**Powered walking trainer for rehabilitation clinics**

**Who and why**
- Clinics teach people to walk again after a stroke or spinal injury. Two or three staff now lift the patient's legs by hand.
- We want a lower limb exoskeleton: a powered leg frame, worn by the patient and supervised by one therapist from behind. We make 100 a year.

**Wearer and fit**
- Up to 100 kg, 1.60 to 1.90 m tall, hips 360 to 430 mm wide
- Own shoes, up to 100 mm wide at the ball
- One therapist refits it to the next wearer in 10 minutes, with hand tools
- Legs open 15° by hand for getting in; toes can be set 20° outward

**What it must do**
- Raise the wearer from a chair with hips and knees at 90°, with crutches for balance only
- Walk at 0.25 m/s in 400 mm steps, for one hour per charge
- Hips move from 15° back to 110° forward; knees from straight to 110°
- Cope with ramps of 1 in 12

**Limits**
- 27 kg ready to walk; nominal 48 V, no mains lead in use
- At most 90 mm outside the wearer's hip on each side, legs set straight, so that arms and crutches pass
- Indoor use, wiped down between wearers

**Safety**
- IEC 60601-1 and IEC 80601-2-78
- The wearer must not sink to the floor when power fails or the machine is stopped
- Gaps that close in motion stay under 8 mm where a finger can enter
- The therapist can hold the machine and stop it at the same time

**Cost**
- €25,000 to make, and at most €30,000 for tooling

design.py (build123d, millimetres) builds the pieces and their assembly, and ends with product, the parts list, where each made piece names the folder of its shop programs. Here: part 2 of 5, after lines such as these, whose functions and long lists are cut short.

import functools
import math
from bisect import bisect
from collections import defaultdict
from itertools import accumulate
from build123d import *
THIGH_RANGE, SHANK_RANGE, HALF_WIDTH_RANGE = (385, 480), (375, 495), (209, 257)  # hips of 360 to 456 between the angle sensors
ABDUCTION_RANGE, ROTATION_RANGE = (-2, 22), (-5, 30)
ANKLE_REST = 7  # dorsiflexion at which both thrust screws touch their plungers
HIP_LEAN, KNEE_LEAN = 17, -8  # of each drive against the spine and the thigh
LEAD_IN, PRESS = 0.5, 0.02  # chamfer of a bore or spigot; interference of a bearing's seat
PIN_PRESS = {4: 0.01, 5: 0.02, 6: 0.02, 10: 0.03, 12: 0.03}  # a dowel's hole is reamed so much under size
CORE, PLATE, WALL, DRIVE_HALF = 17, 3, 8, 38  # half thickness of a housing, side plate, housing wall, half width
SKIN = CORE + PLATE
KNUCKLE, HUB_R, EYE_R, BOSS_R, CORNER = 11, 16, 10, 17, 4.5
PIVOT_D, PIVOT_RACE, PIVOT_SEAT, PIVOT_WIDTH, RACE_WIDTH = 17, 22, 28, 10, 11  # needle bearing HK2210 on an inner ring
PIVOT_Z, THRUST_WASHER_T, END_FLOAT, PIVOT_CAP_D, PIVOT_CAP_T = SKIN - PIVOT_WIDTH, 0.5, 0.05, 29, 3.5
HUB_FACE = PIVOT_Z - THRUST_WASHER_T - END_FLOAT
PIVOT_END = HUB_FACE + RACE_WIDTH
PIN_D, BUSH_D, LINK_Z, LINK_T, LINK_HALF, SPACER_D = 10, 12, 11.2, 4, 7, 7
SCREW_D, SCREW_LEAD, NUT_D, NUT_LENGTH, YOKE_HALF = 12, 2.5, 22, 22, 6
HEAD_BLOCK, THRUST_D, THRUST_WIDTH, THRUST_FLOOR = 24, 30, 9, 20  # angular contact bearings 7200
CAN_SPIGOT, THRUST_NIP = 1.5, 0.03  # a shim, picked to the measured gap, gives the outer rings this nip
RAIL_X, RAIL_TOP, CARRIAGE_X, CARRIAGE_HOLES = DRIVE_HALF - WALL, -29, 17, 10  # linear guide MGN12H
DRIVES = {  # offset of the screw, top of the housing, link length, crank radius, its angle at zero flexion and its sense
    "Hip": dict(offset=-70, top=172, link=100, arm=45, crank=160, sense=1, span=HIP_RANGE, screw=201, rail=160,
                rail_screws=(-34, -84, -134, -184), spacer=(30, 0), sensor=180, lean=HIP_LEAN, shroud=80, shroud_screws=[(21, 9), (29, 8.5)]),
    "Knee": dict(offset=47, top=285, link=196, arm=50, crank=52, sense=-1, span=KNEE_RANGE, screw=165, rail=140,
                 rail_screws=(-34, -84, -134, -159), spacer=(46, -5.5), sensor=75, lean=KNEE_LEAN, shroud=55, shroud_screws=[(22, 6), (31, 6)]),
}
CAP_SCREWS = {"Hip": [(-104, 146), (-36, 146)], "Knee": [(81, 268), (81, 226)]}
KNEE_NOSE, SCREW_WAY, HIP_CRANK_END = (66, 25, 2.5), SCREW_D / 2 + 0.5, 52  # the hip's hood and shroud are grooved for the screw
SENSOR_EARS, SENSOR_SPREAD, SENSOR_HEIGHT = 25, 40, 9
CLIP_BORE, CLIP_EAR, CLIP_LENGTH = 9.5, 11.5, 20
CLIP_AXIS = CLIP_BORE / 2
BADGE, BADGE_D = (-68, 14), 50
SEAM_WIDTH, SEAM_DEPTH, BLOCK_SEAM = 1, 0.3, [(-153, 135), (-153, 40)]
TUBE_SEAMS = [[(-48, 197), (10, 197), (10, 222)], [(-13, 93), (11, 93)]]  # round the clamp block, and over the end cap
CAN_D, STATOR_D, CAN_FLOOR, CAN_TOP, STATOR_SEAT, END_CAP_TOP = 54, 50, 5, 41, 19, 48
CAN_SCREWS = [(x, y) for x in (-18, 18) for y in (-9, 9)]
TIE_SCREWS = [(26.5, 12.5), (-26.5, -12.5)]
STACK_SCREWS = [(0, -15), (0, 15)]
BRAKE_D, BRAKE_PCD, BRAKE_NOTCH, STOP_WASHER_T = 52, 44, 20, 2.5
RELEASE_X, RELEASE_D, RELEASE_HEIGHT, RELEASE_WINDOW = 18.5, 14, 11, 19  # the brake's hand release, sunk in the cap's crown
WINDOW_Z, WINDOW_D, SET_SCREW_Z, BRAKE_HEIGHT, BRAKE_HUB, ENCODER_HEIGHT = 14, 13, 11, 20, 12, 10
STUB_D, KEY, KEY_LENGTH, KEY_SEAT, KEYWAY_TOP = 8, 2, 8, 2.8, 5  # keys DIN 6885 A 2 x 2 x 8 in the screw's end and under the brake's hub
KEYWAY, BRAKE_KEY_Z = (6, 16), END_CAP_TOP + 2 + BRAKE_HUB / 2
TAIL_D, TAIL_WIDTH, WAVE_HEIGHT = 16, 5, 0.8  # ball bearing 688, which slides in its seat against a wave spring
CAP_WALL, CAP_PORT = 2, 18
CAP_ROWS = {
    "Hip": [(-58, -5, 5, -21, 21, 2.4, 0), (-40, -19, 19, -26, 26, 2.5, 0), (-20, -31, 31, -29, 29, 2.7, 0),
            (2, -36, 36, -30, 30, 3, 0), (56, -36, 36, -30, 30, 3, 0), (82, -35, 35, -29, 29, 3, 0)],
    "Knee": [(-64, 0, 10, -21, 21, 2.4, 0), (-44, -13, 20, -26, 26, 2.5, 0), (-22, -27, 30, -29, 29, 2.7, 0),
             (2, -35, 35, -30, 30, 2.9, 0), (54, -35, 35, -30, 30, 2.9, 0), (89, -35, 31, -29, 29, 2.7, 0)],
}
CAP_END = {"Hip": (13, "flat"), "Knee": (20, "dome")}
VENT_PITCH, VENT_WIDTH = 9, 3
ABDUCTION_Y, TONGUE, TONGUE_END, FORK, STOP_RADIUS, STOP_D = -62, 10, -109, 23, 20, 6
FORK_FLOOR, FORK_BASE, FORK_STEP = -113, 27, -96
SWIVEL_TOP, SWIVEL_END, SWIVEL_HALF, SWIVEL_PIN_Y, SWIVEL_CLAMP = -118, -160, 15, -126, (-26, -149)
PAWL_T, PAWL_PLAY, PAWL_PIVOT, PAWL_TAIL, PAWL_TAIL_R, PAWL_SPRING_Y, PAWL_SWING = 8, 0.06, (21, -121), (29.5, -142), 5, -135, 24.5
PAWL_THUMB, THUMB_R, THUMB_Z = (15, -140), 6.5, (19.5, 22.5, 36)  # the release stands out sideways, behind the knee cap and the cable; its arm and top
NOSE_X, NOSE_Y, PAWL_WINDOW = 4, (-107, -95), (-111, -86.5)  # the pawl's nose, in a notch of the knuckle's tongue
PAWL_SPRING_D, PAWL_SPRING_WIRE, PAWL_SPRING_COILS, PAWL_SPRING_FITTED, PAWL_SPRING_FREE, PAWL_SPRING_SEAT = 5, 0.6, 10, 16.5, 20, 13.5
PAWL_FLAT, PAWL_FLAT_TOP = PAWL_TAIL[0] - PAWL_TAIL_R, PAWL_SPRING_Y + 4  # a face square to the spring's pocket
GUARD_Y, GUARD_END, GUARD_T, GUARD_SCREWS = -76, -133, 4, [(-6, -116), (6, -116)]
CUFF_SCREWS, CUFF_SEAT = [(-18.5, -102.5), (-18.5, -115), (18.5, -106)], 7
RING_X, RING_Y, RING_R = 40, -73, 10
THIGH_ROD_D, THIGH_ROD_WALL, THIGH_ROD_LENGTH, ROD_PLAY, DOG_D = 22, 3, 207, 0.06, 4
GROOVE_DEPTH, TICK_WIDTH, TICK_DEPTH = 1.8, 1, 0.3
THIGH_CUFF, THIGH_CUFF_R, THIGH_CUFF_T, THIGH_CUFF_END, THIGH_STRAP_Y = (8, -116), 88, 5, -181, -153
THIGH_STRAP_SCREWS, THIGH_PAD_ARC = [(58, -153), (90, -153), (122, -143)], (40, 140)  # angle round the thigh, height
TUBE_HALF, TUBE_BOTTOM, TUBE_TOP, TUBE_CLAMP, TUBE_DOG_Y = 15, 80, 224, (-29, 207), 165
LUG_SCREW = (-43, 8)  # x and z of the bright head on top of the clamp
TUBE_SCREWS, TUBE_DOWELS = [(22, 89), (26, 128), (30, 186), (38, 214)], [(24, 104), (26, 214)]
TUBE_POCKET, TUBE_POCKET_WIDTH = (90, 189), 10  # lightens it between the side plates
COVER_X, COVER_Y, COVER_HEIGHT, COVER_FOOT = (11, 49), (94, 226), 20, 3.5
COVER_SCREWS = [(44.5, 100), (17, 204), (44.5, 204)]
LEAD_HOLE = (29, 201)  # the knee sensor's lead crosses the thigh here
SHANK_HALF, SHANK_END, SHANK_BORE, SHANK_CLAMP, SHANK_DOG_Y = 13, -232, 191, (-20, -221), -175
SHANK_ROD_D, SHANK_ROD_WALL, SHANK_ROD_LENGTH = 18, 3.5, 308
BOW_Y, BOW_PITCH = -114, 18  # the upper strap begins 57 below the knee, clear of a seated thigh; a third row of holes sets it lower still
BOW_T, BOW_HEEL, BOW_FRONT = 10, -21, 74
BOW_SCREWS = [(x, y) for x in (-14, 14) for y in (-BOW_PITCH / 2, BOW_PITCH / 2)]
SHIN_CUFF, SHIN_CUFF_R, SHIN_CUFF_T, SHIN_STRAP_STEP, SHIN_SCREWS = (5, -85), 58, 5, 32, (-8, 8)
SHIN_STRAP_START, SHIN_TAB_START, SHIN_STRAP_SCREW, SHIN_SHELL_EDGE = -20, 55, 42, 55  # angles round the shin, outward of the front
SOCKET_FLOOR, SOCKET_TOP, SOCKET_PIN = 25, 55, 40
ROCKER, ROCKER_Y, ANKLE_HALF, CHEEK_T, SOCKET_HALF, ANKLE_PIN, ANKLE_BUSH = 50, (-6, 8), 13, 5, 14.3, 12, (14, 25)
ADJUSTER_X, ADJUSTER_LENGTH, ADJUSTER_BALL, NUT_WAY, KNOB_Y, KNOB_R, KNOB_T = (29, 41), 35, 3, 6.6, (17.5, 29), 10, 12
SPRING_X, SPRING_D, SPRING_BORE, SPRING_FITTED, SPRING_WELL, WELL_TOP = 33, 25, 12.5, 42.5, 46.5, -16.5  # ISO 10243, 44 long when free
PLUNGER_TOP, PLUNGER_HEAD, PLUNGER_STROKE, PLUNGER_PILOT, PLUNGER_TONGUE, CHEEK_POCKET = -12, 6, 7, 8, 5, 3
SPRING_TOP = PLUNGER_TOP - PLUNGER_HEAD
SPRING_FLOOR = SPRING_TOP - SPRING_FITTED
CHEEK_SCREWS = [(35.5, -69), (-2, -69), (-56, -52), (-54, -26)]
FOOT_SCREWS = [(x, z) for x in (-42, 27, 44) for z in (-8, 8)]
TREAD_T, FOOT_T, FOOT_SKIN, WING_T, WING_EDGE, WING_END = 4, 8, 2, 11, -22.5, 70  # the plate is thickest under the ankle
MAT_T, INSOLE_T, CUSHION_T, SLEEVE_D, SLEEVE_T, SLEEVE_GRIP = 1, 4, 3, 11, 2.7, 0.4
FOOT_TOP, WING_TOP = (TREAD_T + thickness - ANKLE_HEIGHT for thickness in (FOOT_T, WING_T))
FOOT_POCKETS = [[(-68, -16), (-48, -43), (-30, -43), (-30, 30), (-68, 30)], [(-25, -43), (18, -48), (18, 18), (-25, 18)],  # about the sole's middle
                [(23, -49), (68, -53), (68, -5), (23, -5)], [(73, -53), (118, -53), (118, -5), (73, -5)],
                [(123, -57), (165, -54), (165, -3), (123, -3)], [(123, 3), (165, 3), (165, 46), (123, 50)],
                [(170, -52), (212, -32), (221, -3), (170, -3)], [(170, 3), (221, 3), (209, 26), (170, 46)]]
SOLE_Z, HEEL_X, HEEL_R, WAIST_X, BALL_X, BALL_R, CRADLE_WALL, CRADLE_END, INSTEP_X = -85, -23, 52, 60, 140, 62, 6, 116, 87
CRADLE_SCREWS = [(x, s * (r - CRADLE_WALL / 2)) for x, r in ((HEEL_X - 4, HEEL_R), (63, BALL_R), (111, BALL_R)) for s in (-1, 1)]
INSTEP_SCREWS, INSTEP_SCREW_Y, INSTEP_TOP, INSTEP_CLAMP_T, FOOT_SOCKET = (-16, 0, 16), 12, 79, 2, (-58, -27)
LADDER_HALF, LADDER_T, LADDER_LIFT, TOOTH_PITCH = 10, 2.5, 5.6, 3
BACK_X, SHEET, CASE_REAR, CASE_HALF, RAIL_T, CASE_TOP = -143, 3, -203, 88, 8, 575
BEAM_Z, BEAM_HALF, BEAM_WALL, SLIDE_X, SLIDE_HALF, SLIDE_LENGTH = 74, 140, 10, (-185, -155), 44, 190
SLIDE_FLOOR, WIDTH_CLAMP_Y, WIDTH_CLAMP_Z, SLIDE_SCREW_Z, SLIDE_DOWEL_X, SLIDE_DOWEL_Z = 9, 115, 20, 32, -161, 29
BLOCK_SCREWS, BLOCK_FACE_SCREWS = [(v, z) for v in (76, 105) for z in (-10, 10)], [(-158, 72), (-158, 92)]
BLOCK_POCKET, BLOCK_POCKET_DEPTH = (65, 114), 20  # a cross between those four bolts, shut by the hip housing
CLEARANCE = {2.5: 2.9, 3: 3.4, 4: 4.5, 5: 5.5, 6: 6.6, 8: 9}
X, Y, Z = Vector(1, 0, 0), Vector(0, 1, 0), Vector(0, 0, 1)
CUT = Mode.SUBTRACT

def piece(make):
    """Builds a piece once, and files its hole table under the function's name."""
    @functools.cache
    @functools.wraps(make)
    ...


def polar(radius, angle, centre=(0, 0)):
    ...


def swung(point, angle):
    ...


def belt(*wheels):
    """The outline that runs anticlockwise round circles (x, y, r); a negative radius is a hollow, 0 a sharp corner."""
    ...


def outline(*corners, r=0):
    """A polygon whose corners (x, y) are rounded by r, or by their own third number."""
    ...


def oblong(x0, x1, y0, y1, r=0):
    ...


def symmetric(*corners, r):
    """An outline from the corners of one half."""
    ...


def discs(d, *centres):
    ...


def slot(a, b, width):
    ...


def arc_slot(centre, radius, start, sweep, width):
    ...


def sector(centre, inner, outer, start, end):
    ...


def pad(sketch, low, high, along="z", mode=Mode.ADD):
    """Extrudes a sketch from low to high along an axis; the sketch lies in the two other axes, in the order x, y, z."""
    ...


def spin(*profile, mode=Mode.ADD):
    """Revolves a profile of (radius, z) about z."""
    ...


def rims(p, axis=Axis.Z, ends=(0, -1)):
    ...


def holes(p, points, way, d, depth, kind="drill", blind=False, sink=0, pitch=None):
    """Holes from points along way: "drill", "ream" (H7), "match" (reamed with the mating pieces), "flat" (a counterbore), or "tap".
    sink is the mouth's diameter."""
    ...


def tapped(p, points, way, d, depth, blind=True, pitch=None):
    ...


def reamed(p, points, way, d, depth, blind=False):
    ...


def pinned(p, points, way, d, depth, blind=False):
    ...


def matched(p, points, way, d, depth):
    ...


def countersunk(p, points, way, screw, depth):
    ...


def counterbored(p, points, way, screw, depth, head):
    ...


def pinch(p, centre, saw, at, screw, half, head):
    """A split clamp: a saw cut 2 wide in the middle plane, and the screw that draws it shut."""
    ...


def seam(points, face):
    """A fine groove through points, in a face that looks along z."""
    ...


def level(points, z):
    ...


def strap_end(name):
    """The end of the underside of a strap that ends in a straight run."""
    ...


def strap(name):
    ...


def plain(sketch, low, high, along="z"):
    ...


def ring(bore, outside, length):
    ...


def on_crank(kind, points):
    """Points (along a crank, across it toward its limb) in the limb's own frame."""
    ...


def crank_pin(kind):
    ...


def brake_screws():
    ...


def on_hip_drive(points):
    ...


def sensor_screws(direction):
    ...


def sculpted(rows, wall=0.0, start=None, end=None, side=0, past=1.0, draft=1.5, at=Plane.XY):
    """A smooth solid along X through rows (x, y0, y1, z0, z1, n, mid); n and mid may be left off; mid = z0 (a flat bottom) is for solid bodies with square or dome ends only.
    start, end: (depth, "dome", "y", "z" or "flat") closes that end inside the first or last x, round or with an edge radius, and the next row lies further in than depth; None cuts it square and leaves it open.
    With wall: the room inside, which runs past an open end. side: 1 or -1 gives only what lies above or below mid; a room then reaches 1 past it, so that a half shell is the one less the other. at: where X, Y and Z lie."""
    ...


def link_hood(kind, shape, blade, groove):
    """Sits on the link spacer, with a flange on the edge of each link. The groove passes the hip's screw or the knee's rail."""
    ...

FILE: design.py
@piece
def make_knee_hood():
    face = outline((11, -8.5), (11, -10.8), (34, -12.8, 60), (78, -26.8, 10), (90, -27.1), (90, -25.1), (78, -24.8, 8), (62, -19.7, 3), (60, -11), (52, -9, 3),
                   (50, -1, 3), (42, -1, 3), (37, -10.5, 5), r=0.8)  # the path of the housing's nose
    return link_hood("Knee", face, outline((0, 0), (0, -20), (43, -20), (43, -13.7), (70, -13), (70, 0)), oblong(84, 91, -30, -20))


def cap_half(p, kind, skirt, room, vents):
    """Half a motor cap, about the top of the screw; x points away from the pivot."""
    drive, upright = DRIVES[kind], Plane((0, 0, 0), x_dir=Y, z_dir=Z)
    rows = [(y, -x1, -x0, *rest) for y, x0, x1, *rest in CAP_ROWS[kind]]
    pad(skirt, 0, SKIN + CAP_WALL)
    chamfer(rims(p, ends=(-1,)), 1)
    add(sculpted(rows, end=CAP_END[kind], side=1, at=upright))
    add(sculpted(rows[1:], CAP_WALL, end=CAP_END[kind], side=1, at=upright), mode=CUT)
    pad(room, -1, SKIN, mode=CUT)
    for x0, x1, first, count in vents:
        for y in (first + k * VENT_PITCH for k in range(count)):
            pad(slot((x0, y), (x1, y), VENT_WIDTH), 15 if y > 26 else SKIN + CAP_WALL + 0.5, 35, mode=CUT)
    out = math.copysign(1, drive["offset"])
    pad(discs(CLEARANCE[3], *[(out * (u - drive["offset"]), v - drive["top"]) for u, v in CAP_SCREWS[kind]]), 10, 35, mode=CUT)


@piece
def make_hip_cap_left():
    edge = DRIVE_HALF + 0.3
    with BuildPart() as p:
        cap_half(p, "Hip", outline((-edge - 2, -42), (0, -62, 20), (edge + 2, -42), (edge + 2, 3), (28, 10), (-28, 24), (-edge - 2, 8), r=4),
                 oblong(-edge, edge, -70, 0.5), [(-34, -11, -13, 9), (11, 34, -13, 9)])
        pad(discs(6.5, (CAP_PORT, 0)), 28, 45, "x", CUT)  # the motor's cable leaves between the halves
        pad(discs(RELEASE_WINDOW, (-RELEASE_X, 0)), END_CAP_TOP + BRAKE_HEIGHT, CAP_ROWS["Hip"][-1][0] + 1, "y", CUT)
    return p.part


@piece
def make_knee_cap_right():
    edge = DRIVE_HALF + 0.3
    with BuildPart() as p:
        cap_half(p, "Knee", outline((-42, -16), (6, -70, 14), (edge + 2, -68), (edge + 2, 3), (28, 14), (-28, 34), (-42, 22), r=4),
                 outline((-40, -80), (edge, -80), (edge, 0.5), (-26, 0.5), (-26, 28), (-31, 28), (-40, 21)),
                 [(-33, -12, -5, 7), (9, 33, 4, 6), (-8, 12, 62, 2)])
        pad(discs(RELEASE_WINDOW, (RELEASE_X, 0)), END_CAP_TOP + BRAKE_HEIGHT, CAP_ROWS["Knee"][-1][0], "y", CUT)
    return p.part


def link(p, kind, shape):
    pad(shape, 0, LINK_T)
    reamed(p, level([(0, 0), (DRIVES[kind]["link"], 0)], LINK_T), -Z, BUSH_D, LINK_T)
    countersunk(p, [(*DRIVES[kind]["spacer"], LINK_T)], -Z, 3, LINK_T)


@piece
def make_hip_link():
    length, eye, neck = DRIVES["Hip"]["link"], 9.5, LINK_HALF + 10
    with BuildPart() as p:
        link(p, "Hip", belt((0, 0, eye), (12, -neck, -10), (length - 12, -neck, -10), (length, 0, eye), (length - 12, neck, -10), (12, neck, -10)))
    return p.part


@piece
def make_knee_link_right():
    length, eye, (x, y) = DRIVES["Knee"]["link"], 9, DRIVES["Knee"]["spacer"]
    with BuildPart() as p:  # bowed to pass the pivot's boss at full flexion
        link(p, "Knee", belt((0, 0, eye), (x, y - LINK_HALF - 1 + 40, 40), (length, 0, eye), (x, y + LINK_HALF + 40, -40)))
    return p.part


@piece
def make_link_spacer():
    with BuildPart() as p:  # ties the two links together on their pins
        pad(discs(SPACER_D), -LINK_Z, LINK_Z)
        tapped(p, [(0, 0, LINK_Z)], -Z, 3, 8)
        tapped(p, [(0, 0, -LINK_Z)], Z, 3, 8)
    return p.part


@piece
def make_yoke():
    with BuildPart() as p:
        pad(discs(PIN_D - 0.04), -LINK_Z - LINK_T - LEAD_IN, LINK_Z + LINK_T + LEAD_IN)
        chamfer(rims(p), LEAD_IN)
        pad(oblong(-12, CARRIAGE_X, -YOKE_HALF, YOKE_HALF), -KNUCKLE, KNUCKLE)
        pad(oblong(CARRIAGE_X - 3, CARRIAGE_X, -14, 14), -13.5, 13.5)
        tapped(p, [(0, -YOKE_HALF, 0)], Y, 18, 2 * YOKE_HALF, blind=False, pitch=1)  # the ball nut's nose, M18 x 1
        tapped(p, [(-12, -1, 0)], X, 3, 3.5, blind=False)  # a set screw locks the nut
        holes(p, [(CARRIAGE_X - 3, y, z) for y, z in carriage_holes()], X, CLEARANCE[3], 3)
    return p.part


def carriage_holes():
    return [(y, z) for y in (-CARRIAGE_HOLES, CARRIAGE_HOLES) for z in (-CARRIAGE_HOLES, CARRIAGE_HOLES)]


@piece
def make_pivot_shaft():
    end, r, head = PIVOT_END - 0.3, PIVOT_D / 2, PIVOT_CAP_D / 2
    with BuildPart() as p:  # austenitic, so that it leaves the magnet its field; the cap clamps both inner rings to the hub
        spin((0, -PIVOT_END - 2), (head - LEAD_IN, -PIVOT_END - 2), (head, -PIVOT_END - 1.5), (head, -PIVOT_END), (r, -PIVOT_END),
             (r, end - LEAD_IN), (r - LEAD_IN, end), (0, end))
        tapped(p, [(0, 0, end)], -Z, 6, 18)
        holes(p, [(0, 0, -PIVOT_END - 2)], Z, 6.1, 3, "flat")  # the angle sensor's magnet
    return p.part


@piece
def make_pivot_cap():
    r = PIVOT_CAP_D / 2
    with BuildPart() as p:
        spin((0, 0), (r, 0), (r, 1.5), (r - 2, PIVOT_CAP_T), (0, PIVOT_CAP_T))
        countersunk(p, [(0, 0, PIVOT_CAP_T)], -Z, 6, PIVOT_CAP_T)
    return p.part


@piece
def make_motor_can():
    r, seat, spigot = CAN_D / 2, STATOR_D / 2, THRUST_D / 2 - 0.02
    with BuildPart() as p:  # its spigot centres it and holds the thrust pair's outer rings
        spin((12, -CAN_SPIGOT), (spigot - LEAD_IN, -CAN_SPIGOT), (spigot, LEAD_IN - CAN_SPIGOT), (spigot, 0), (r, 0), (r, CAN_TOP),
             (seat + LEAD_IN, CAN_TOP), (seat, CAN_TOP - LEAD_IN), (seat, STATOR_SEAT), (seat - 1, STATOR_SEAT), (seat - 1, CAN_FLOOR), (12, CAN_FLOOR))
        holes(p, level(CAN_SCREWS, 0), Z, CLEARANCE[4], CAN_FLOOR)
        holes(p, [(r, 0, WINDOW_Z)], -X, WINDOW_D, 5)  # for the leads, and the set screw's key
    return p.part


@piece
def make_motor_end_cap():
    floor = CAN_TOP + TAIL_WIDTH + WAVE_HEIGHT
    with BuildPart() as p:
        pad(discs(STATOR_D - 0.04), CAN_TOP - 2, CAN_TOP)
        chamfer(rims(p, ends=(0,)), LEAD_IN)
        pad(belt((*TIE_SCREWS[0], 3.5), (0, 0, CAN_D / 2), (*TIE_SCREWS[1], 3.5), (0, 0, CAN_D / 2)), CAN_TOP, END_CAP_TOP)
        reamed(p, [(0, 0, CAN_TOP - 2)], Z, TAIL_D, floor - CAN_TOP + 2, blind=True)
        holes(p, [(0, 0, floor)], Z, 11, END_CAP_TOP - floor)
        holes(p, level(TIE_SCREWS, END_CAP_TOP), -Z, CLEARANCE[3], END_CAP_TOP - CAN_TOP)
        tapped(p, level(brake_screws(), END_CAP_TOP), -Z, 3, END_CAP_TOP - CAN_TOP + 2, blind=False)
    return p.part


def key_section(z):
    return slot((0, z - (KEY_LENGTH - KEY) / 2), (0, z + (KEY_LENGTH - KEY) / 2), KEY)


@piece
def make_rotor_shaft():
    r, step, end = STUB_D / 2, END_CAP_TOP + BRAKE_HUB + 3, END_CAP_TOP + BRAKE_HEIGHT + 8  # its tail steps down to the encoder's size
    with BuildPart() as p:  # also the keyed coupling to the screw, with a set screw on the key
        spin((0, 6), (9.5, 6), (10, 6.5), (10, 16), (16.5, 16), (16.5, 18), (14.98, 18), (14.98, 33.5), (14.5, 34), (5, 34), (5, CAN_TOP),
             (r, CAN_TOP), (r, step - LEAD_IN), (r - LEAD_IN, step), (3, step), (3, end - LEAD_IN), (3 - LEAD_IN, end), (0, end))
        pad(key_section(BRAKE_KEY_Z), KEY_SEAT, r, "x", CUT)
        reamed(p, [(0, 0, 6)], Z, STUB_D, 15, blind=True)
        pad(oblong(0, KEYWAY_TOP, -KEY / 2, KEY / 2), *KEYWAY, mode=CUT)
        tapped(p, [(10, 0, SET_SCREW_Z)], -X, 4, 7, blind=False)
    return p.part


@piece
def make_cable_clip_right():
    half = CLIP_BORE / 2 + 2
    with BuildPart() as p:  # a saddle, screwed down over the laid cable
        pad(belt((-half, 0, 0), (half, 0, 0), (0, CLIP_AXIS, half)), -CLIP_LENGTH / 2, CLIP_LENGTH / 2, "x")
        pad(oblong(-6, 6, -CLIP_EAR - 4, 0, 3), 0, 2)
        pad(slot((0, -CLIP_AXIS), (0, CLIP_AXIS), CLIP_BORE), -CLIP_LENGTH, CLIP_LENGTH, "x", CUT)
        pad(discs(CLEARANCE[3], (0, -CLIP_EAR)), 0, 2, mode=CUT)
    return p.part


@piece
def make_badge():
    return plain(discs(BADGE_D), 0, 1)


@piece
def make_hip_pad():
    return plain(discs(50), 0, 6)


# ---------------------------------------------------------------- bought parts of the drives
def ball_screw(kind):
    tip, r = -DRIVES[kind]["screw"], SCREW_D / 2
    with BuildPart() as p:
        spin((2, tip), (r, tip), (r, -HEAD_BLOCK - 2), (7, -HEAD_BLOCK - 2), (7, -THRUST_FLOOR), (5, -THRUST_FLOOR), (5, 5), (4, 5),
             (4, 18.5), (3.5, 19), (0, 19), (0, tip + 10), (2, tip + 10))
        pad(key_section(SET_SCREW_Z), KEY_SEAT, STUB_D / 2, "x", CUT)
    return p.part


@piece
def make_hip_ball_screw():
    return ball_screw("Hip")


@piece
def make_knee_ball_screw():
    return ball_screw("Knee")


@piece
def make_ball_nut():
    bore, low = SCREW_D / 2 + 0.03, -YOKE_HALF - NUT_LENGTH
    with BuildPart() as p:
        spin((bore, low), (NUT_D / 2 - 0.1, low), (NUT_D / 2 - 0.1, -YOKE_HALF), (9, -YOKE_HALF), (9, 4), (bore, 4))
    return p.part


def guide_rail(kind):
    with BuildPart() as p:
        pad(oblong(RAIL_X - 8, RAIL_X, RAIL_TOP - DRIVES[kind]["rail"], RAIL_TOP), -6, 6)
        pad(discs(2.4, (RAIL_X - 5.5, -6), (RAIL_X - 5.5, 6)), -200, 0, "y", CUT)  # ball tracks
        pad(discs(4, *[(y, 0) for y in DRIVES[kind]["rail_screws"]]), RAIL_X - 8, RAIL_X, "x", CUT)
    return p.part


@piece
def make_hip_rail():
    return guide_rail("Hip")


@piece
def make_knee_rail():
    return guide_rail("Knee")


@piece
def make_carriage():
    with BuildPart() as p:
        pad(oblong(CARRIAGE_X, CARRIAGE_X + 10, -13.5, 13.5), -22.7, 22.7, "y")
        pad(oblong(RAIL_X - 8.04, RAIL_X, -6.04, 6.04), -23, 23, "y", CUT)
        pad(discs(2.32, (RAIL_X - 5.5, -6), (RAIL_X - 5.5, 6)), -22.7, 22.7, "y")
        pad(discs(3, *carriage_holes()), CARRIAGE_X, CARRIAGE_X + 4, "x", CUT)
    return p.part


@piece
def make_stator():
    r = STATOR_D / 2 - 0.02
    with BuildPart() as p:
        spin((19.5, 14), (23.5, 14), (23.5, STATOR_SEAT), (r, STATOR_SEAT), (r, STATOR_SEAT + 14), (23.5, STATOR_SEAT + 14), (23.5, 37), (19.5, 37))
    return p.part


@piece
def make_brake():
    with BuildPart() as p:
        spin((5.5, 0), (BRAKE_D / 2, 0), (BRAKE_D / 2, BRAKE_HEIGHT), (7.5, BRAKE_HEIGHT), (7.5, 7.1), (18.5, 7.1), (18.5, 1.9), (5.5, 1.9))
        pad(oblong(-BRAKE_D, -BRAKE_NOTCH, -8, 8), 0, BRAKE_HEIGHT, mode=CUT)  # its leads leave here
        pad(discs(6, (RELEASE_X, 0)), BRAKE_HEIGHT, BRAKE_HEIGHT + 4)  # held down, the button lifts the armature without power
        pad(discs(RELEASE_D, (RELEASE_X, 0)), BRAKE_HEIGHT + 4, BRAKE_HEIGHT + RELEASE_HEIGHT)
        chamfer(rims(p, ends=(-1,)), 1)
        pad(discs(CLEARANCE[3], *brake_screws()), 0, BRAKE_HEIGHT, mode=CUT)
        pad(discs(3, *STACK_SCREWS), BRAKE_HEIGHT - 8, BRAKE_HEIGHT, mode=CUT)
    return p.part


@piece
def make_brake_disc():
    with BuildPart() as p:
        pad(discs(36), 0, 5)
        pad(discs(14), 0, BRAKE_HUB)
        pad(discs(STUB_D) + oblong(0, KEYWAY_TOP, -KEY / 2, KEY / 2), 0, BRAKE_HUB, mode=CUT)
    return p.part


@piece
def make_motor_encoder():
    with BuildPart() as p:
        pad(slot(*STACK_SCREWS, 7), 0, 2)
        pad(discs(22), 0, ENCODER_HEIGHT)
        pad(oblong(0, 13, -7, 7), 2, ENCODER_HEIGHT)  # socket
        spin((0, 0), (4, 0), (4, 2.5), (8, 2.5), (8, 8.5), (0, 8.5), mode=CUT)
        pad(discs(CLEARANCE[3], *STACK_SCREWS), 0, 2, mode=CUT)
    return p.part


@piece
def make_angle_sensor():
    with BuildPart() as p:
        spin((15.5, 0), (18, 0), (18, SENSOR_HEIGHT, 2), (0, SENSOR_HEIGHT), (0, 3.5), (15.5, 3.5))
        for ear in sensor_screws(0):
            pad(slot(ear, (ear[0] * 0.8, ear[1] * 0.8), 8), 0, 2)
        pad(oblong(15, 21, -5, 5), 0, 8)  # socket
        pad(discs(CLEARANCE[3], *sensor_screws(0)), 0, 2, mode=CUT)
    return p.part


# ================================================================ thigh
STOP_PIN = polar(STOP_RADIUS, 180 + sum(ABDUCTION_RANGE) / 2, (ABDUCTION_Y, 0))  # (y, z) in the swivel


def round_limb(centre, out, y, radius, angle):
    """Where a band starts that runs round a limb, from an angle outward of the front toward the inside; z points at the limb."""
    radial = Vector(math.cos(math.radians(angle)), 0, out * math.sin(math.radians(angle)))
    return Plane(Vector(centre[0], y, out * centre[1]) + radial * radius, x_dir=Y.cross(radial) * out, z_dir=-radial).location


def knuckle_hub(p, kind):
    for side in (-1, 1):  # the side plates' bosses reach in here
        holes(p, [(0, 0, side * KNUCKLE)], Z * -side, 2 * BOSS_R + 2, KNUCKLE - HUB_FACE, "flat")
        tapped(p, level(on_crank(kind, DRIVES[kind]["shroud_screws"]), side * KNUCKLE), Z * -side, 3, 7.5)
    reamed(p, [(0, 0, HUB_FACE)], -Z, PIVOT_D, HUB_FACE + KNUCKLE)
    pinned(p, [(*crank_pin(kind), KNUCKLE)], -Z, PIN_D, 2 * KNUCKLE)


def knuckle_outline():
    arm = belt((0, 0, HUB_R), (*crank_pin("Hip"), EYE_R), (-22, -21, -8), (-20, -49, -10), (3 - TONGUE, TONGUE_END + 3, 3),
               (TONGUE - 3, TONGUE_END + 3, 3), (20, -49, -10))
    return arm - sector((0, 0), HIP_CRANK_END, 2 * HIP_CRANK_END, 150, 210)


@piece
def make_hip_knuckle():
    swing, notch = ABDUCTION_RANGE[1] - ABDUCTION_RANGE[0], (PAWL_T + PAWL_PLAY) / 2
    with BuildPart() as p:
        pad(knuckle_outline(), -KNUCKLE, KNUCKLE)
        chamfer(rims(p), 1)
        pad(arc_slot((ABDUCTION_Y, 0), STOP_RADIUS, 180 - swing / 2, swing, STOP_D + 0.2), -TONGUE, TONGUE, "x", CUT)  # ends the abduction
        pad(oblong(TONGUE_END - 4, NOSE_Y[1] + 5.5, -notch, notch, 3), NOSE_X - 0.5, TONGUE, "x", CUT)
        knuckle_hub(p, "Hip")
        reamed(p, [(TONGUE, ABDUCTION_Y, 0)], -X, BUSH_D, 2 * TONGUE)
    return p.part


@piece
def make_thigh_swivel_right():
    gap, top, way = TONGUE + 0.1, ABDUCTION_Y + KNUCKLE, (PAWL_T + PAWL_PLAY) / 2
    with BuildPart() as p:
        pad(outline((FORK, top), (gap, top), (gap, FORK_FLOOR, CORNER), (-gap, FORK_FLOOR, CORNER), (-gap, top), (-FORK, top), (-FORK, -89, 6),
                    (-FORK_BASE, FORK_STEP), (-FORK_BASE, -122, 4), (-SWIVEL_HALF, -122, CORNER), (-SWIVEL_HALF, -138, CORNER), (-36, -138, 5),
                    (-36, SWIVEL_END, 5), (SWIVEL_HALF, SWIVEL_END), (SWIVEL_HALF, -127, CORNER), (FORK_BASE, -127, 6), (FORK_BASE, FORK_STEP),
                    (FORK, -89, 6)), -SWIVEL_HALF, SWIVEL_HALF)
        pad(belt((ABDUCTION_Y, 0, KNUCKLE), (FORK_STEP, KNUCKLE, 0), (FORK_STEP, 20, 0), (-170, 20, 0), (-170, -20, 0), (FORK_STEP, -20, 0),
                 (FORK_STEP, -KNUCKLE, 0)), -40, 40, "x", Mode.INTERSECT)
        pad(oblong(*PAWL_WINDOW, -way, way, 3), NOSE_X, FORK_BASE, "x", CUT)  # its walls back the pawl's nose
        pad(oblong(-140, FORK_STEP, -way, way), SWIVEL_HALF, FORK_BASE, "x", CUT)
        reamed(p, [(0, SWIVEL_END, 0)], Y, THIGH_ROD_D, SWIVEL_TOP - SWIVEL_END, blind=True)
        pinned(p, [(FORK, ABDUCTION_Y, 0)], -X, PIN_D, 2 * FORK)
        pinned(p, [(FORK, *STOP_PIN)], -X, STOP_D, 2 * FORK)
        holes(p, [(SWIVEL_HALF, SWIVEL_PIN_Y, 0)], -X, 5 - PIN_PRESS[5], 2 * SWIVEL_HALF + 2, "ream")
        pinned(p, [(*PAWL_PIVOT, SWIVEL_HALF)], -Z, 5, 2 * SWIVEL_HALF)
        holes(p, [(SWIVEL_HALF, PAWL_SPRING_Y, 0)], -X, PAWL_SPRING_D + 0.5, SWIVEL_HALF - PAWL_SPRING_SEAT, "flat")
        tapped(p, [(FORK, RING_Y, 0)], -X, 4, FORK - gap, blind=False)
        tapped(p, level(GUARD_SCREWS, SWIVEL_HALF), -Z, 3, 5)
        for x, y in CUFF_SCREWS:
            tapped(p, [(x, y, -SWIVEL_HALF)], Z, 6, SWIVEL_HALF - way, blind=x < 0)
        pinch(p, (-46, -162), 80, SWIVEL_CLAMP, 6, SWIVEL_HALF, 6)
    return p.part


@piece
def make_abduction_pawl():
    (x, y), (low, high) = PAWL_PIVOT, NOSE_Y
    with BuildPart() as p:  # locks the leg straight; a thumb on its lever frees it, and it drops in again as the leg is swung back
        pad(belt((NOSE_X + 1, high - 1, 1), (NOSE_X + 1, low + 1, 1), (SWIVEL_HALF - 2.5, low - 2.5, -2.5), (SWIVEL_HALF + 1, y + 5, 1),
                 (x + 0.5, y, 5.5), (PAWL_FLAT - 2.5, PAWL_FLAT_TOP, -2.5), (*PAWL_TAIL, PAWL_TAIL_R),
                 (PAWL_TAIL[0] - 1, PAWL_SPRING_Y + 1, PAWL_TAIL_R), (x + 13, y - 1, -6), (x - 1, high - 6, 6)), -PAWL_T / 2, PAWL_T / 2)
        chamfer(rims(p), LEAD_IN)
        reamed(p, [(x, y, PAWL_T / 2)], -Z, 5.05, PAWL_T)
        holes(p, [(PAWL_FLAT, PAWL_SPRING_Y, 0)], X, PAWL_SPRING_D + 1, PAWL_SPRING_SEAT + PAWL_SPRING_FITTED - PAWL_FLAT, "flat")
        tapped(p, [(*PAWL_TAIL, PAWL_T / 2)], -Z, 4, PAWL_T, blind=False)
    return p.part


@piece
def make_pawl_lever():
    thumb, (low, high, top) = (math.dist(PAWL_TAIL, PAWL_THUMB), 0), THUMB_Z
    with BuildPart() as p:  # the thumb pushes along its arm, so that its screw carries no torque
        pad(discs(2 * PAWL_TAIL_R), PAWL_T / 2, low)
        pad(belt((0, 0, PAWL_TAIL_R), (*thumb, THUMB_R)), low, high)
        pad(discs(2 * THUMB_R, thumb), high, top)
        chamfer(rims(p, ends=(-1,)), 1.5)
        countersunk(p, [(0, 0, high)], -Z, 4, high - PAWL_T / 2)
    return p.part


@piece
def make_pawl_spring():
    return ring(PAWL_SPRING_D - 2 * PAWL_SPRING_WIRE, PAWL_SPRING_D, PAWL_SPRING_FITTED)


@piece
def make_hinge_guard():
    with BuildPart() as p:  # keeps fingers out of the fork
        pad(belt((0, GUARD_Y, 13), (-40, GUARD_Y - 31, -30), (-7, GUARD_END + 5, 5), (7, GUARD_END + 5, 5), (40, GUARD_Y - 31, -30)), 0, GUARD_T)
        pad(slot((0, GUARD_Y), (0, GUARD_Y - 17), 3.5) + discs(7, (0, GUARD_Y)), 0, GUARD_T, mode=CUT)
        countersunk(p, level(GUARD_SCREWS, GUARD_T), -Z, 3, GUARD_T)
    return p.part


THIGH_TICKS = [TUBE_TOP - length - SWIVEL_TOP + THIGH_ROD_LENGTH for length in range(*THIGH_RANGE[::-1], -10)]  # read at the clamp's edge
SHANK_TICKS = [length + SHANK_END - SOCKET_FLOOR for length in range(*SHANK_RANGE[::-1], -10)]


def telescope_rod(p, d, wall, length, groove, ticks):
    """A ground tube along y with a closed groove for the dog screw behind, and a scale in front."""
    r = (d - ROD_PLAY) / 2
    pad(discs(2 * r), 0, length, "y")
    pad(discs(d - 2 * wall), 0, length, "y", CUT)
    pad(slot((groove[0], 0), (groove[1], 0), DOG_D + 0.1), -d / 2, GROOVE_DEPTH - d / 2, "x", CUT)
    for y in ticks:
        pad(oblong(y - TICK_WIDTH / 2, y + TICK_WIDTH / 2, -d / 2, d / 2), r - TICK_DEPTH, d / 2, "x", CUT)


@piece
def make_thigh_rod_right():
    foot = SWIVEL_TOP - THIGH_ROD_LENGTH
    r, y = THIGH_ROD_D / 2, SWIVEL_PIN_Y - foot
    inward, outward = (r * math.sin(math.radians(abs(angle)) + math.asin(2.5 / r)) - 2.5 for angle in ROTATION_RANGE)
    with BuildPart() as p:
        telescope_rod(p, THIGH_ROD_D, THIGH_ROD_WALL, THIGH_ROD_LENGTH, [TUBE_DOG_Y - length - foot for length in THIGH_RANGE], THIGH_TICKS)
        pad(slot((y, inward), (y, -outward), 5.1), 2, r, "x", CUT)  # the cross pin ends the rotation in these two slots
        pad(slot((y, -inward), (y, outward), 5.1), -r, -2, "x", CUT)
    return p.part


@piece
def make_thigh_tube_right():
    with BuildPart() as p:
        pad(outline((-TUBE_HALF, TUBE_BOTTOM), (31, TUBE_BOTTOM), (50, TUBE_TOP), (-50, TUBE_TOP), (-50, 189), (-TUBE_HALF, 189, 7), r=4),
            -CORE, CORE)
        chamfer(rims(p), 3)
        pad(outline((15, 136), (34, 136), (40, 180), (15, 180), r=CORNER), -CORE, CORE, mode=CUT)
        pad(slot(*[(y, 0) for y in TUBE_POCKET], TUBE_POCKET_WIDTH), TUBE_HALF, 50, "x", CUT)
        reamed(p, [(0, TUBE_TOP, 0)], -Y, THIGH_ROD_D, TUBE_TOP - TUBE_BOTTOM)
        tapped(p, [(LUG_SCREW[0], TUBE_TOP, LUG_SCREW[1])], -Y, 5, 10)
        holes(p, [(*LEAD_HOLE, CORE)], -Z, 8, 2 * CORE)
        matched(p, level(TUBE_DOWELS, CORE), -Z, 6 - PIN_PRESS[6], 2 * CORE)
        for side in (-1, 1):
            tapped(p, level(TUBE_SCREWS, side * CORE), Z * -side, 4, 9)
        tapped(p, [(-TUBE_HALF, TUBE_DOG_Y, 0)], X, 6, 5, blind=False)
        pinch(p, (-66, 214), 125, TUBE_CLAMP, 8, CORE, 8)
        for points in TUBE_SEAMS:
            seam(points, CORE)
            seam(points, -CORE)
    return p.part


@piece
def make_cable_cover_right():
    (x0, x1), (y0, y1), middle = COVER_X, COVER_Y, sum(COVER_X) / 2
    with BuildPart() as p:
        pad(outline((x0, 0), (x1, 0), (x1, COVER_HEIGHT, 13), (x0, COVER_HEIGHT, 13)), y0, y1, "y")
        fillet([e for e in rims(p, Axis.Y) if e.center().Z > 0], 2)
        pad(outline((x0 + 2, 0), (x1 - 2, 0), (x1 - 2, COVER_HEIGHT - 2, 11), (x0 + 2, COVER_HEIGHT - 2, 11)), y0 + 10, y1 - 2, "y", CUT)
        pad(discs(9, *COVER_SCREWS), 0, COVER_FOOT)
        pad(discs(5.4, *COVER_SCREWS), COVER_FOOT, COVER_HEIGHT, mode=CUT)
        pad(discs(CLEARANCE[2.5], *COVER_SCREWS), 0, COVER_FOOT, mode=CUT)
        pad(slot((middle, -5), (middle, CLIP_BORE / 2), CLIP_BORE), y0, y0 + 10, "y", CUT)  # grips the leg cable
        pad(slot((18, -5), (18, 1.5), 3), y0, y0 + 10, "y", CUT)  # the foot's lead
        pad(slot((middle, -5), (middle, 6), 12), y1 - 2, y1, "y", CUT)  # the motor's leads
    return p.part

@piece
def make_cuff_plate_right():
    outer, face = THIGH_CUFF_R + THIGH_CUFF_T, -SWIVEL_HALF
    with BuildPart() as p:
        pad(belt((FORK_BASE, face, 0), (-FORK_BASE, face, 0), (*polar(outer + 10.6, 116, THIGH_CUFF), -10.5), (*THIGH_CUFF, outer),
                 (*polar(outer + 10.6, 73, THIGH_CUFF), -10.5)), -122, FORK_STEP, "y")
        pad(discs(2 * outer, THIGH_CUFF), THIGH_CUFF_END, FORK_STEP, "y")
        pad(discs(2 * THIGH_CUFF_R, THIGH_CUFF), THIGH_CUFF_END, FORK_STEP, "y", CUT)
        # notched above for the knuckle's tongue, and behind for the thigh tube's clamp
        pad(outline((-54, SWIVEL_END + 1), (-4, SWIVEL_END + 1, 7), (-4, THIGH_CUFF_END), (66, THIGH_CUFF_END), (66, -112), (38, FORK_STEP, 0),
                    (TONGUE + 1, FORK_STEP, 0), (TONGUE + 1, FORK_FLOOR, 6.5), (-TONGUE - 1, FORK_FLOOR, 6.5), (-TONGUE - 1, FORK_STEP, 0),
                    (-54, FORK_STEP), r=14), -80, 0, mode=Mode.INTERSECT)
        counterbored(p, level(CUFF_SCREWS, face - 20), Z, 6, 20, 20 - CUFF_SEAT)
        for angle, y in THIGH_STRAP_SCREWS:
            mouth = round_limb(THIGH_CUFF, 1, y, outer, angle)
            tapped(p, [mouth.position], mouth.z_axis.direction, 5, THIGH_CUFF_T + 0.1, blind=False)
    return p.part


@piece
def make_cable_ring():
    with BuildPart() as p:
        with Locations(Pos(0, 0, RING_X - FORK) * Rot(90, 0, 0)):
            Torus(RING_R, 1.5)
        spin((0, -8), (2, -8), (2, 0), (4, 0), (4, 1.5), (1.3, 2.8), (1.3, RING_X - FORK - RING_R), (0, RING_X - FORK - RING_R))
    return p.part


# ================================================================ shank
def shank_outline():
    return belt((*crank_pin("Knee"), EYE_R), (0, 0, HUB_R), (10, -85, 30), (10, -138, 30), (-SHANK_HALF - 30, -169, -30), (-SHANK_HALF - 7, -203, -7),
                (-24, -214.5, 4), (-24, SHANK_END + 4, 4), (SHANK_HALF - 3, SHANK_END + 3, 3), (SHANK_HALF + 30, -169, -30), (-10, -138, 30),
                (-10, -85, 30), (37, -12, -20))


@piece
def make_shank_right():
    with BuildPart() as p:
        pad(shank_outline(), -KNUCKLE, KNUCKLE)
        chamfer(rims(p), 2)
        knuckle_hub(p, "Knee")
        reamed(p, [(0, SHANK_END, 0)], Y, SHANK_ROD_D, SHANK_BORE, blind=True)
        tapped(p, sorted({(x, BOW_Y + y - drop, KNUCKLE) for x, y in BOW_SCREWS for drop in (0, BOW_PITCH)}), -Z, 5, 12)
        tapped(p, [(-SHANK_HALF, SHANK_DOG_Y, 0)], X, 6, 6, blind=False)
        pinch(p, (-36, -225), 63, SHANK_CLAMP, 5, KNUCKLE, 0)
    return p.part


@piece
def make_shank_rod():
    with BuildPart() as p:
        telescope_rod(p, SHANK_ROD_D, SHANK_ROD_WALL, SHANK_ROD_LENGTH, [length + SHANK_DOG_Y - SOCKET_FLOOR for length in SHANK_RANGE], SHANK_TICKS)
        holes(p, [(0, SOCKET_PIN - SOCKET_FLOOR, SHANK_ROD_D / 2)], -Z, 5, SHANK_ROD_D, "ream")
    return p.part


@piece
def make_shin_bow():
    tip, side, front = SHIN_CUFF[1] - 16, KNUCKLE + BOW_T, BOW_FRONT + BOW_T
    with BuildPart() as p:
        pad(outline((BOW_HEEL, KNUCKLE), (BOW_FRONT, KNUCKLE, 50), (BOW_FRONT, tip), (front, tip, 3), (front, side, 58), (BOW_HEEL, side)), -21, 21, "y")
        pad(outline((BOW_HEEL, -19, 5), (44, -19, 20), (70, -9.5, 20), (90, -9.5), (90, 9.5), (70, 9.5, 20), (44, 19, 20), (BOW_HEEL, 19, 5)),
            -120, 30, mode=Mode.INTERSECT)
        countersunk(p, level(BOW_SCREWS, side), -Z, 5, BOW_T)
        countersunk(p, [(front, 0, SHIN_CUFF[1] + z) for z in SHIN_SCREWS], -X, 4, BOW_T)
    return p.part


@piece
def make_shin_shell():
    middle = SHIN_CUFF[1]
    with BuildPart() as p:
        pad(sector(SHIN_CUFF, SHIN_CUFF_R - SHIN_CUFF_T, SHIN_CUFF_R, -SHIN_SHELL_EDGE, SHIN_SHELL_EDGE), -62, 62, "y")
        pad(oblong(-60, 60, middle - 48, middle + 48, 16), 0, 80, "x", Mode.INTERSECT)
        pad(oblong(-6.5, 6.5, middle - 16, middle + 16, 4), SHIN_CUFF[0] + SHIN_CUFF_R - 2.8, BOW_FRONT, "x")
        pad(discs(5, *[(0, middle + z) for z in SHIN_SCREWS]), BOW_FRONT - 11, BOW_FRONT, "x", CUT)
        for y in (-SHIN_STRAP_STEP, SHIN_STRAP_STEP):  # inserts for the straps' screws
            extrude(round_limb(SHIN_CUFF, 1, y, SHIN_CUFF_R, SHIN_STRAP_SCREW) * discs(6), amount=SHIN_CUFF_T + 1, both=True, mode=CUT)
    return p.part


# ================================================================ ankle and foot
UP_SHANK = Vector(*polar(1, 90 - ANKLE_REST))


@piece
def make_ankle_rocker():
    (low, high), half = ROCKER_Y, ANKLE_HALF - 0.2
    socket = [swung((x, SOCKET_TOP, 2), -ANKLE_REST) for x in (SOCKET_HALF - 2, 2 - SOCKET_HALF)]
    root = [(x / UP_SHANK.Y + high * UP_SHANK.X / UP_SHANK.Y, high, CORNER) for x in (SOCKET_HALF, -SOCKET_HALF)]
    with BuildPart() as p:
        pad(outline((-ROCKER, -1.5), (-14, low, 7), (0, -17, 12), (14, low, 7), (ROCKER, -1.5), (ROCKER, high, 1), root[0], *socket, root[1],
                    (-ROCKER, high, 1)), -half, half)
        for side in (-1, 1):  # a slot for each thrust screw, over a channel that holds its lower nut
            pad(oblong(*sorted((side * (ADJUSTER_X[0] - 8), side * (ROCKER + 5))), -NUT_WAY, NUT_WAY, 3.5), low, 0, "y", CUT)
            pad(slot(*[(side * x, 0) for x in ADJUSTER_X], 8.4), 0, high, "y", CUT)
        reamed(p, [(0, 0, half)], -Z, ANKLE_BUSH[0], 2 * half)
        pinned(p, [UP_SHANK * SOCKET_PIN + Z * half], -Z, 5, 2 * half)
        reamed(p, [UP_SHANK * SOCKET_TOP], -UP_SHANK, SHANK_ROD_D, SOCKET_TOP - SOCKET_FLOOR, blind=True)
    return p.part


@piece
def make_ankle_block():
    base, floor, seats = WING_TOP + SLEEVE_T, SPRING_FLOOR, (-SPRING_X, SPRING_X)
    with BuildPart() as p:
        pad(outline((ROCKER, base), (ROCKER, WELL_TOP), (SPRING_WELL, WELL_TOP), (SPRING_WELL, floor, CORNER), (-SPRING_WELL, floor, CORNER),
                    (-SPRING_WELL, WELL_TOP), (-59, WELL_TOP, 3), (-68, -61, 6), (-48, base)), -ANKLE_HALF, ANKLE_HALF)
        holes(p, [(x, floor + CORNER, 0) for x in seats], -Y, SPRING_D, CORNER, "flat")
        reamed(p, [(x, floor, 0) for x in seats], -Y, PLUNGER_PILOT, floor - base)
        tapped(p, [(x, base, z) for x, z in FOOT_SCREWS], Y, 6, 13)
        for side in (-1, 1):
            tapped(p, level(CHEEK_SCREWS, side * ANKLE_HALF), Z * -side, 4, 6.2)
    return p.part


@piece
def make_ankle_cheek_right():
    way, way_end = PLUNGER_TONGUE + 0.04, SPRING_TOP - PLUNGER_STROKE - 2.5
    with BuildPart() as p:
        pad(outline((ROCKER, -77), (ROCKER, -9), (-18, 31), (-46, 29), (-57, 12), (-70, -62), (-49, -77), r=5), ANKLE_HALF, ANKLE_HALF + CHEEK_T)
        chamfer(rims(p, ends=(-1,)), 2)
        for x in (-SPRING_X, SPRING_X):  # guides a plunger's tongue, and holds it down on its spring
            pad(oblong(x - way, x + way, way_end, PLUNGER_TOP, 2.2), ANKLE_HALF, ANKLE_HALF + CHEEK_POCKET, mode=CUT)
        for pocket in (symmetric((45, -60), (45, -32), (23, -32), (23, -17), r=6.5), outline((-52, -6), (-17, -6), (-17, 25), (-43, 24), r=6.5)):
            pad(pocket, ANKLE_HALF, ANKLE_HALF + CHEEK_POCKET, mode=CUT)
        pinned(p, [(0, 0, ANKLE_HALF)], Z, ANKLE_PIN, CHEEK_T)
        countersunk(p, level(CHEEK_SCREWS, ANKLE_HALF + CHEEK_T), -Z, 4, CHEEK_T)
    return p.part


@piece
def make_ankle_adjuster():
    foot, centre = KNOB_Y
    with BuildPart() as p:  # the front thrust screw's thumb grip; the rear screw takes a key
        pad(belt((0, centre, KNOB_R), (-4, foot + 3, 3), (4, foot + 3, 3)), -KNOB_T / 2, KNOB_T / 2)
        chamfer(rims(p), 1)
        holes(p, [(0, centre, KNOB_T / 2)], -Z, 6, KNOB_T)
        tapped(p, [(0, foot, 0)], Y, 8, 7.5)
    return p.part


@piece
def make_thrust_screw():
    top = PLUNGER_TOP + ADJUSTER_LENGTH
    with BuildPart() as p:  # the flat face of its swivelling ball is left off
        spin((0, PLUNGER_TOP), (ADJUSTER_BALL + 0.01, PLUNGER_TOP, ADJUSTER_BALL), (ADJUSTER_BALL + 0.01, PLUNGER_TOP + 3.1), (4, PLUNGER_TOP + 3.6),
             (4, top - LEAD_IN), (4 - LEAD_IN, top), (0, top))
        pad(outline(*[polar(2.3, angle) for angle in range(0, 360, 60)]), top - 4, top, mode=CUT)
    return p.part


@piece
def make_spring_seat():
    shoulder, pilot, tip = SPRING_FLOOR + PLUNGER_STROKE, PLUNGER_PILOT / 2 - 0.03, SPRING_FLOOR - 9
    reach, rim = ANKLE_HALF + CHEEK_POCKET - 0.1, SPRING_D / 2
    with BuildPart() as p:  # the plunger: its shoulder is the ankle's stop, at 19% of the spring's length
        pad(symmetric((PLUNGER_TONGUE, -reach, 1.6), (PLUNGER_TONGUE, -11.2, 3.5), (rim, -6), (rim, 6), (PLUNGER_TONGUE, 11.2, 3.5),
                      (PLUNGER_TONGUE, reach, 1.6), r=5), SPRING_TOP, PLUNGER_TOP)
        chamfer(rims(p, ends=(-1,)), 1.4)
        spin((0, tip), (pilot - LEAD_IN, tip), (pilot, tip + LEAD_IN), (pilot, shoulder), (5.7, shoulder), (5.7, SPRING_TOP, 0.5),
             (7, SPRING_TOP), (7, SPRING_TOP + 1), (0, SPRING_TOP + 1))
    return p.part


@piece
def make_ankle_spring():
    return ring(SPRING_BORE + 0.3, SPRING_D - 0.6, SPRING_FITTED)


@piece
def make_ankle_cushion():
    with BuildPart() as p:  # squeezed until the block sits on its six steel sleeves
        pad(oblong(-50, ROCKER + 2, -ANKLE_HALF - 3, ANKLE_HALF + 3, 6), 0, CUSHION_T, "y")
        pad(discs(SLEEVE_D - SLEEVE_GRIP, *FOOT_SCREWS), 0, CUSHION_T, "y", CUT)
    return p.part


def sole():
    ball = (BALL_X, SOLE_Z, BALL_R)
    return belt((HEEL_X, SOLE_Z, HEEL_R), (WAIST_X, SOLE_Z, BALL_R), ball, (180, SOLE_Z - 3, 45), ball,
                (92, SOLE_Z + BALL_R + 25, -25), (44, 11, 10), (-46, 11, 10), (-60, -30, 10))


def inner_sole():
    heel, waist, ball = ((x, SOLE_Z, r - CRADLE_WALL - 0.5) for x, r in ((HEEL_X, HEEL_R), (WAIST_X, BALL_R), (BALL_X, BALL_R)))
    return belt(heel, waist, ball, (180, SOLE_Z - 3, 44), ball, waist)


def cradle_screws():
    return [(x, SOLE_Z + z) for x, z in CRADLE_SCREWS]


@piece
def make_foot_plate_right():
    with BuildPart() as p:
        pad(sole(), 0, FOOT_T, "y")
        pad(sole() & oblong(-WING_END, WING_END, WING_EDGE, -WING_EDGE), FOOT_T, WING_T, "y")
        for corners in FOOT_POCKETS:  # from below, so that the sensor film lies on metal everywhere
            pad(outline(*[(x, SOLE_Z + z) for x, z in corners], r=9), 0, FOOT_T - FOOT_SKIN, "y", CUT)
        countersunk(p, [(x, 0, z) for x, z in FOOT_SCREWS], Y, 6, WING_T)
        holes(p, [(x, 0, z) for x, z in cradle_screws()], Y, CLEARANCE[3], FOOT_T)
    return p.part


@piece
def make_tread_right():
    with BuildPart() as p:
        pad(sole(), 0, TREAD_T, "y")
        for x, z in CRADLE_SCREWS:
            pad(slot((x, SOLE_Z + z), (x, SOLE_Z + 1.25 * z), 8), 0, TREAD_T, "y", CUT)
        for pair in zip(FOOT_SCREWS[::2], FOOT_SCREWS[1::2]):  # the foot comes off the ankle with its tread on
            pad(slot(*pair, 14), 0, TREAD_T, "y", CUT)
    return p.part


@piece
def make_insole_right():
    return plain(inner_sole(), 0, INSOLE_T, "y")


@piece
def make_foot_sensor_right():
    x, z = FOOT_SOCKET
    with BuildPart() as p:
        pad(inner_sole(), 0, MAT_T, "y")
        pad(oblong(x - 6, x + 6, SOLE_Z, z), 0, MAT_T, "y")
        pad(oblong(x - 6, x + 6, z - 3, z + 3), 0, 8, "y")
    return p.part


@piece
def make_shoe_cradle():
    inner = BALL_R - CRADLE_WALL
    with BuildPart() as p:  # for a shoe of 92 at the heel and 112 behind the ball
        pad(belt((HEEL_X, 0, HEEL_R), (WAIST_X, 0, BALL_R), (CRADLE_END, -BALL_R, 0), (CRADLE_END, -inner, 0), (WAIST_X, 0, -inner),
                 (HEEL_X, 0, CRADLE_WALL - HEEL_R), (WAIST_X, 0, -inner), (CRADLE_END, inner, 0), (CRADLE_END, BALL_R, 0), (WAIST_X, 0, BALL_R)), 0, 40, "y")
        pad(outline((-80, 0), (CRADLE_END, 0), (CRADLE_END, 22, 6), (56, 22, 8), (44, 13, 8), (-35, 13, 15), (-58, 30, 10), (-80, 30)),
            -70, 70, mode=Mode.INTERSECT)
        pad(oblong(FOOT_SOCKET[0] - 7, FOOT_SOCKET[0] + 7, 0, MAT_T + 0.5), -60, 60, mode=CUT)  # the sensor's tail, either side
        pad(discs(2.3, *CRADLE_SCREWS), 0, 11, "y", CUT)
        pad(discs(5, *[(INSTEP_X + x, INSTEP_SCREW_Y) for x in INSTEP_SCREWS]), -70, 70, mode=CUT)
    return p.part


@piece
def make_instep_clamp():
    with BuildPart() as p:
        pad(oblong(-26, 26, -7, 7, 4), 0, INSTEP_CLAMP_T)
        pad(discs(CLEARANCE[4], *[(x, 0) for x in INSTEP_SCREWS]), 0, INSTEP_CLAMP_T, mode=CUT)
    return p.part


@piece
def make_ratchet_buckle():
    with BuildPart() as p:
        pad(outline((-11, 0), (27, 0), (27, 4), (30, 12), (10, 11), (-11, 10), r=1), -12, 12, "y")
        pad(oblong(-11, 30, -LADDER_HALF - 0.2, LADDER_HALF + 0.2), LADDER_LIFT, LADDER_LIFT + LADDER_T + 0.2, mode=CUT)
        pad(oblong(-4, 12, -8, 8, 2), LADDER_LIFT, 14, mode=CUT)
        pad(discs(5), 0, LADDER_LIFT, mode=CUT)
    return p.part


@piece
def make_ladder_strap():
    end = strap_end("Ladder strap")
    with BuildPart() as p:
        add(strap("Ladder strap"))
        pad(discs(CLEARANCE[4], (INSTEP_SCREW_Y - 2, 0)), 0, LADDER_T, mode=CUT)
        for z in (end.Z - TOOTH_PITCH * k for k in range(2, 19)):
            pad(outline((end.X, z), (end.X, z + TOOTH_PITCH - 0.5), (end.X - 1, z + TOOTH_PITCH - 0.5)), 2 - LADDER_HALF, LADDER_HALF - 2, "y", CUT)
    return p.part


# ================================================================ torso
SLIDE_MIDDLE = sum(SLIDE_X) / 2
REAR_FACE = CASE_REAR - SHEET
BLOCK_FACE = DRIVES["Hip"]["offset"] - DRIVE_HALF


def slide_holes(*heights, x=SLIDE_MIDDLE):
    return on_hip_drive([(x, BEAM_Z + z) for z in heights])


@piece
def make_hip_block_right():
    rear = -198
    with BuildPart() as p:
        pad(outline((BLOCK_FACE, 48, 3), (BLOCK_FACE, 124, 3), (BLOCK_FACE - 4, 130, 7),
                    *on_hip_drive([(-159, 138, 4), (rear + 10, 138, 4), (rear, 124, 4), (rear, 24, 4), (rear + 10, 14, 4), (-140, 14, 10)])), -CORE, CORE)
        chamfer(rims(p), 1)
        pad(outline(*on_hip_drive([(rear + 3, 62), (SLIDE_X[0], 62), (SLIDE_X[0], 118), (-162, 118), (-162, 135), (rear + 12, 135), (rear + 3, 123)]),
                    r=CORNER), -CORE, CORE - 4, mode=CUT)  # lightens it from the inner side
        pad(slot(*[(v, 0) for v in BLOCK_POCKET], 2 * CORNER) + oblong(83, 98, 4 - CORE, CORE - 4, CORNER),
            BLOCK_FACE - BLOCK_POCKET_DEPTH, BLOCK_FACE, "x", CUT)
        for v, z in BLOCK_SCREWS:
            mouth = (rear + (v - 6) * math.sin(math.radians(HIP_LEAN))) / math.cos(math.radians(HIP_LEAN))
            counterbored(p, [(mouth, v, z)], X, 6, BLOCK_FACE - mouth, BLOCK_FACE - 22 - mouth)
        counterbored(p, level(slide_holes(0), CORE), -Z, 8, 2 * CORE, 8)
        counterbored(p, level(slide_holes(-SLIDE_SCREW_Z, SLIDE_SCREW_Z), CORE), -Z, 6, 2 * CORE, 6)
        pinned(p, level(slide_holes(-SLIDE_DOWEL_Z, SLIDE_DOWEL_Z, x=SLIDE_DOWEL_X), -CORE), Z, 6, 9, blind=True)
        tapped(p, level(on_hip_drive(BLOCK_FACE_SCREWS), CORE), -Z, 3, 6)
        seam(on_hip_drive(BLOCK_SEAM), CORE)
    return p.part
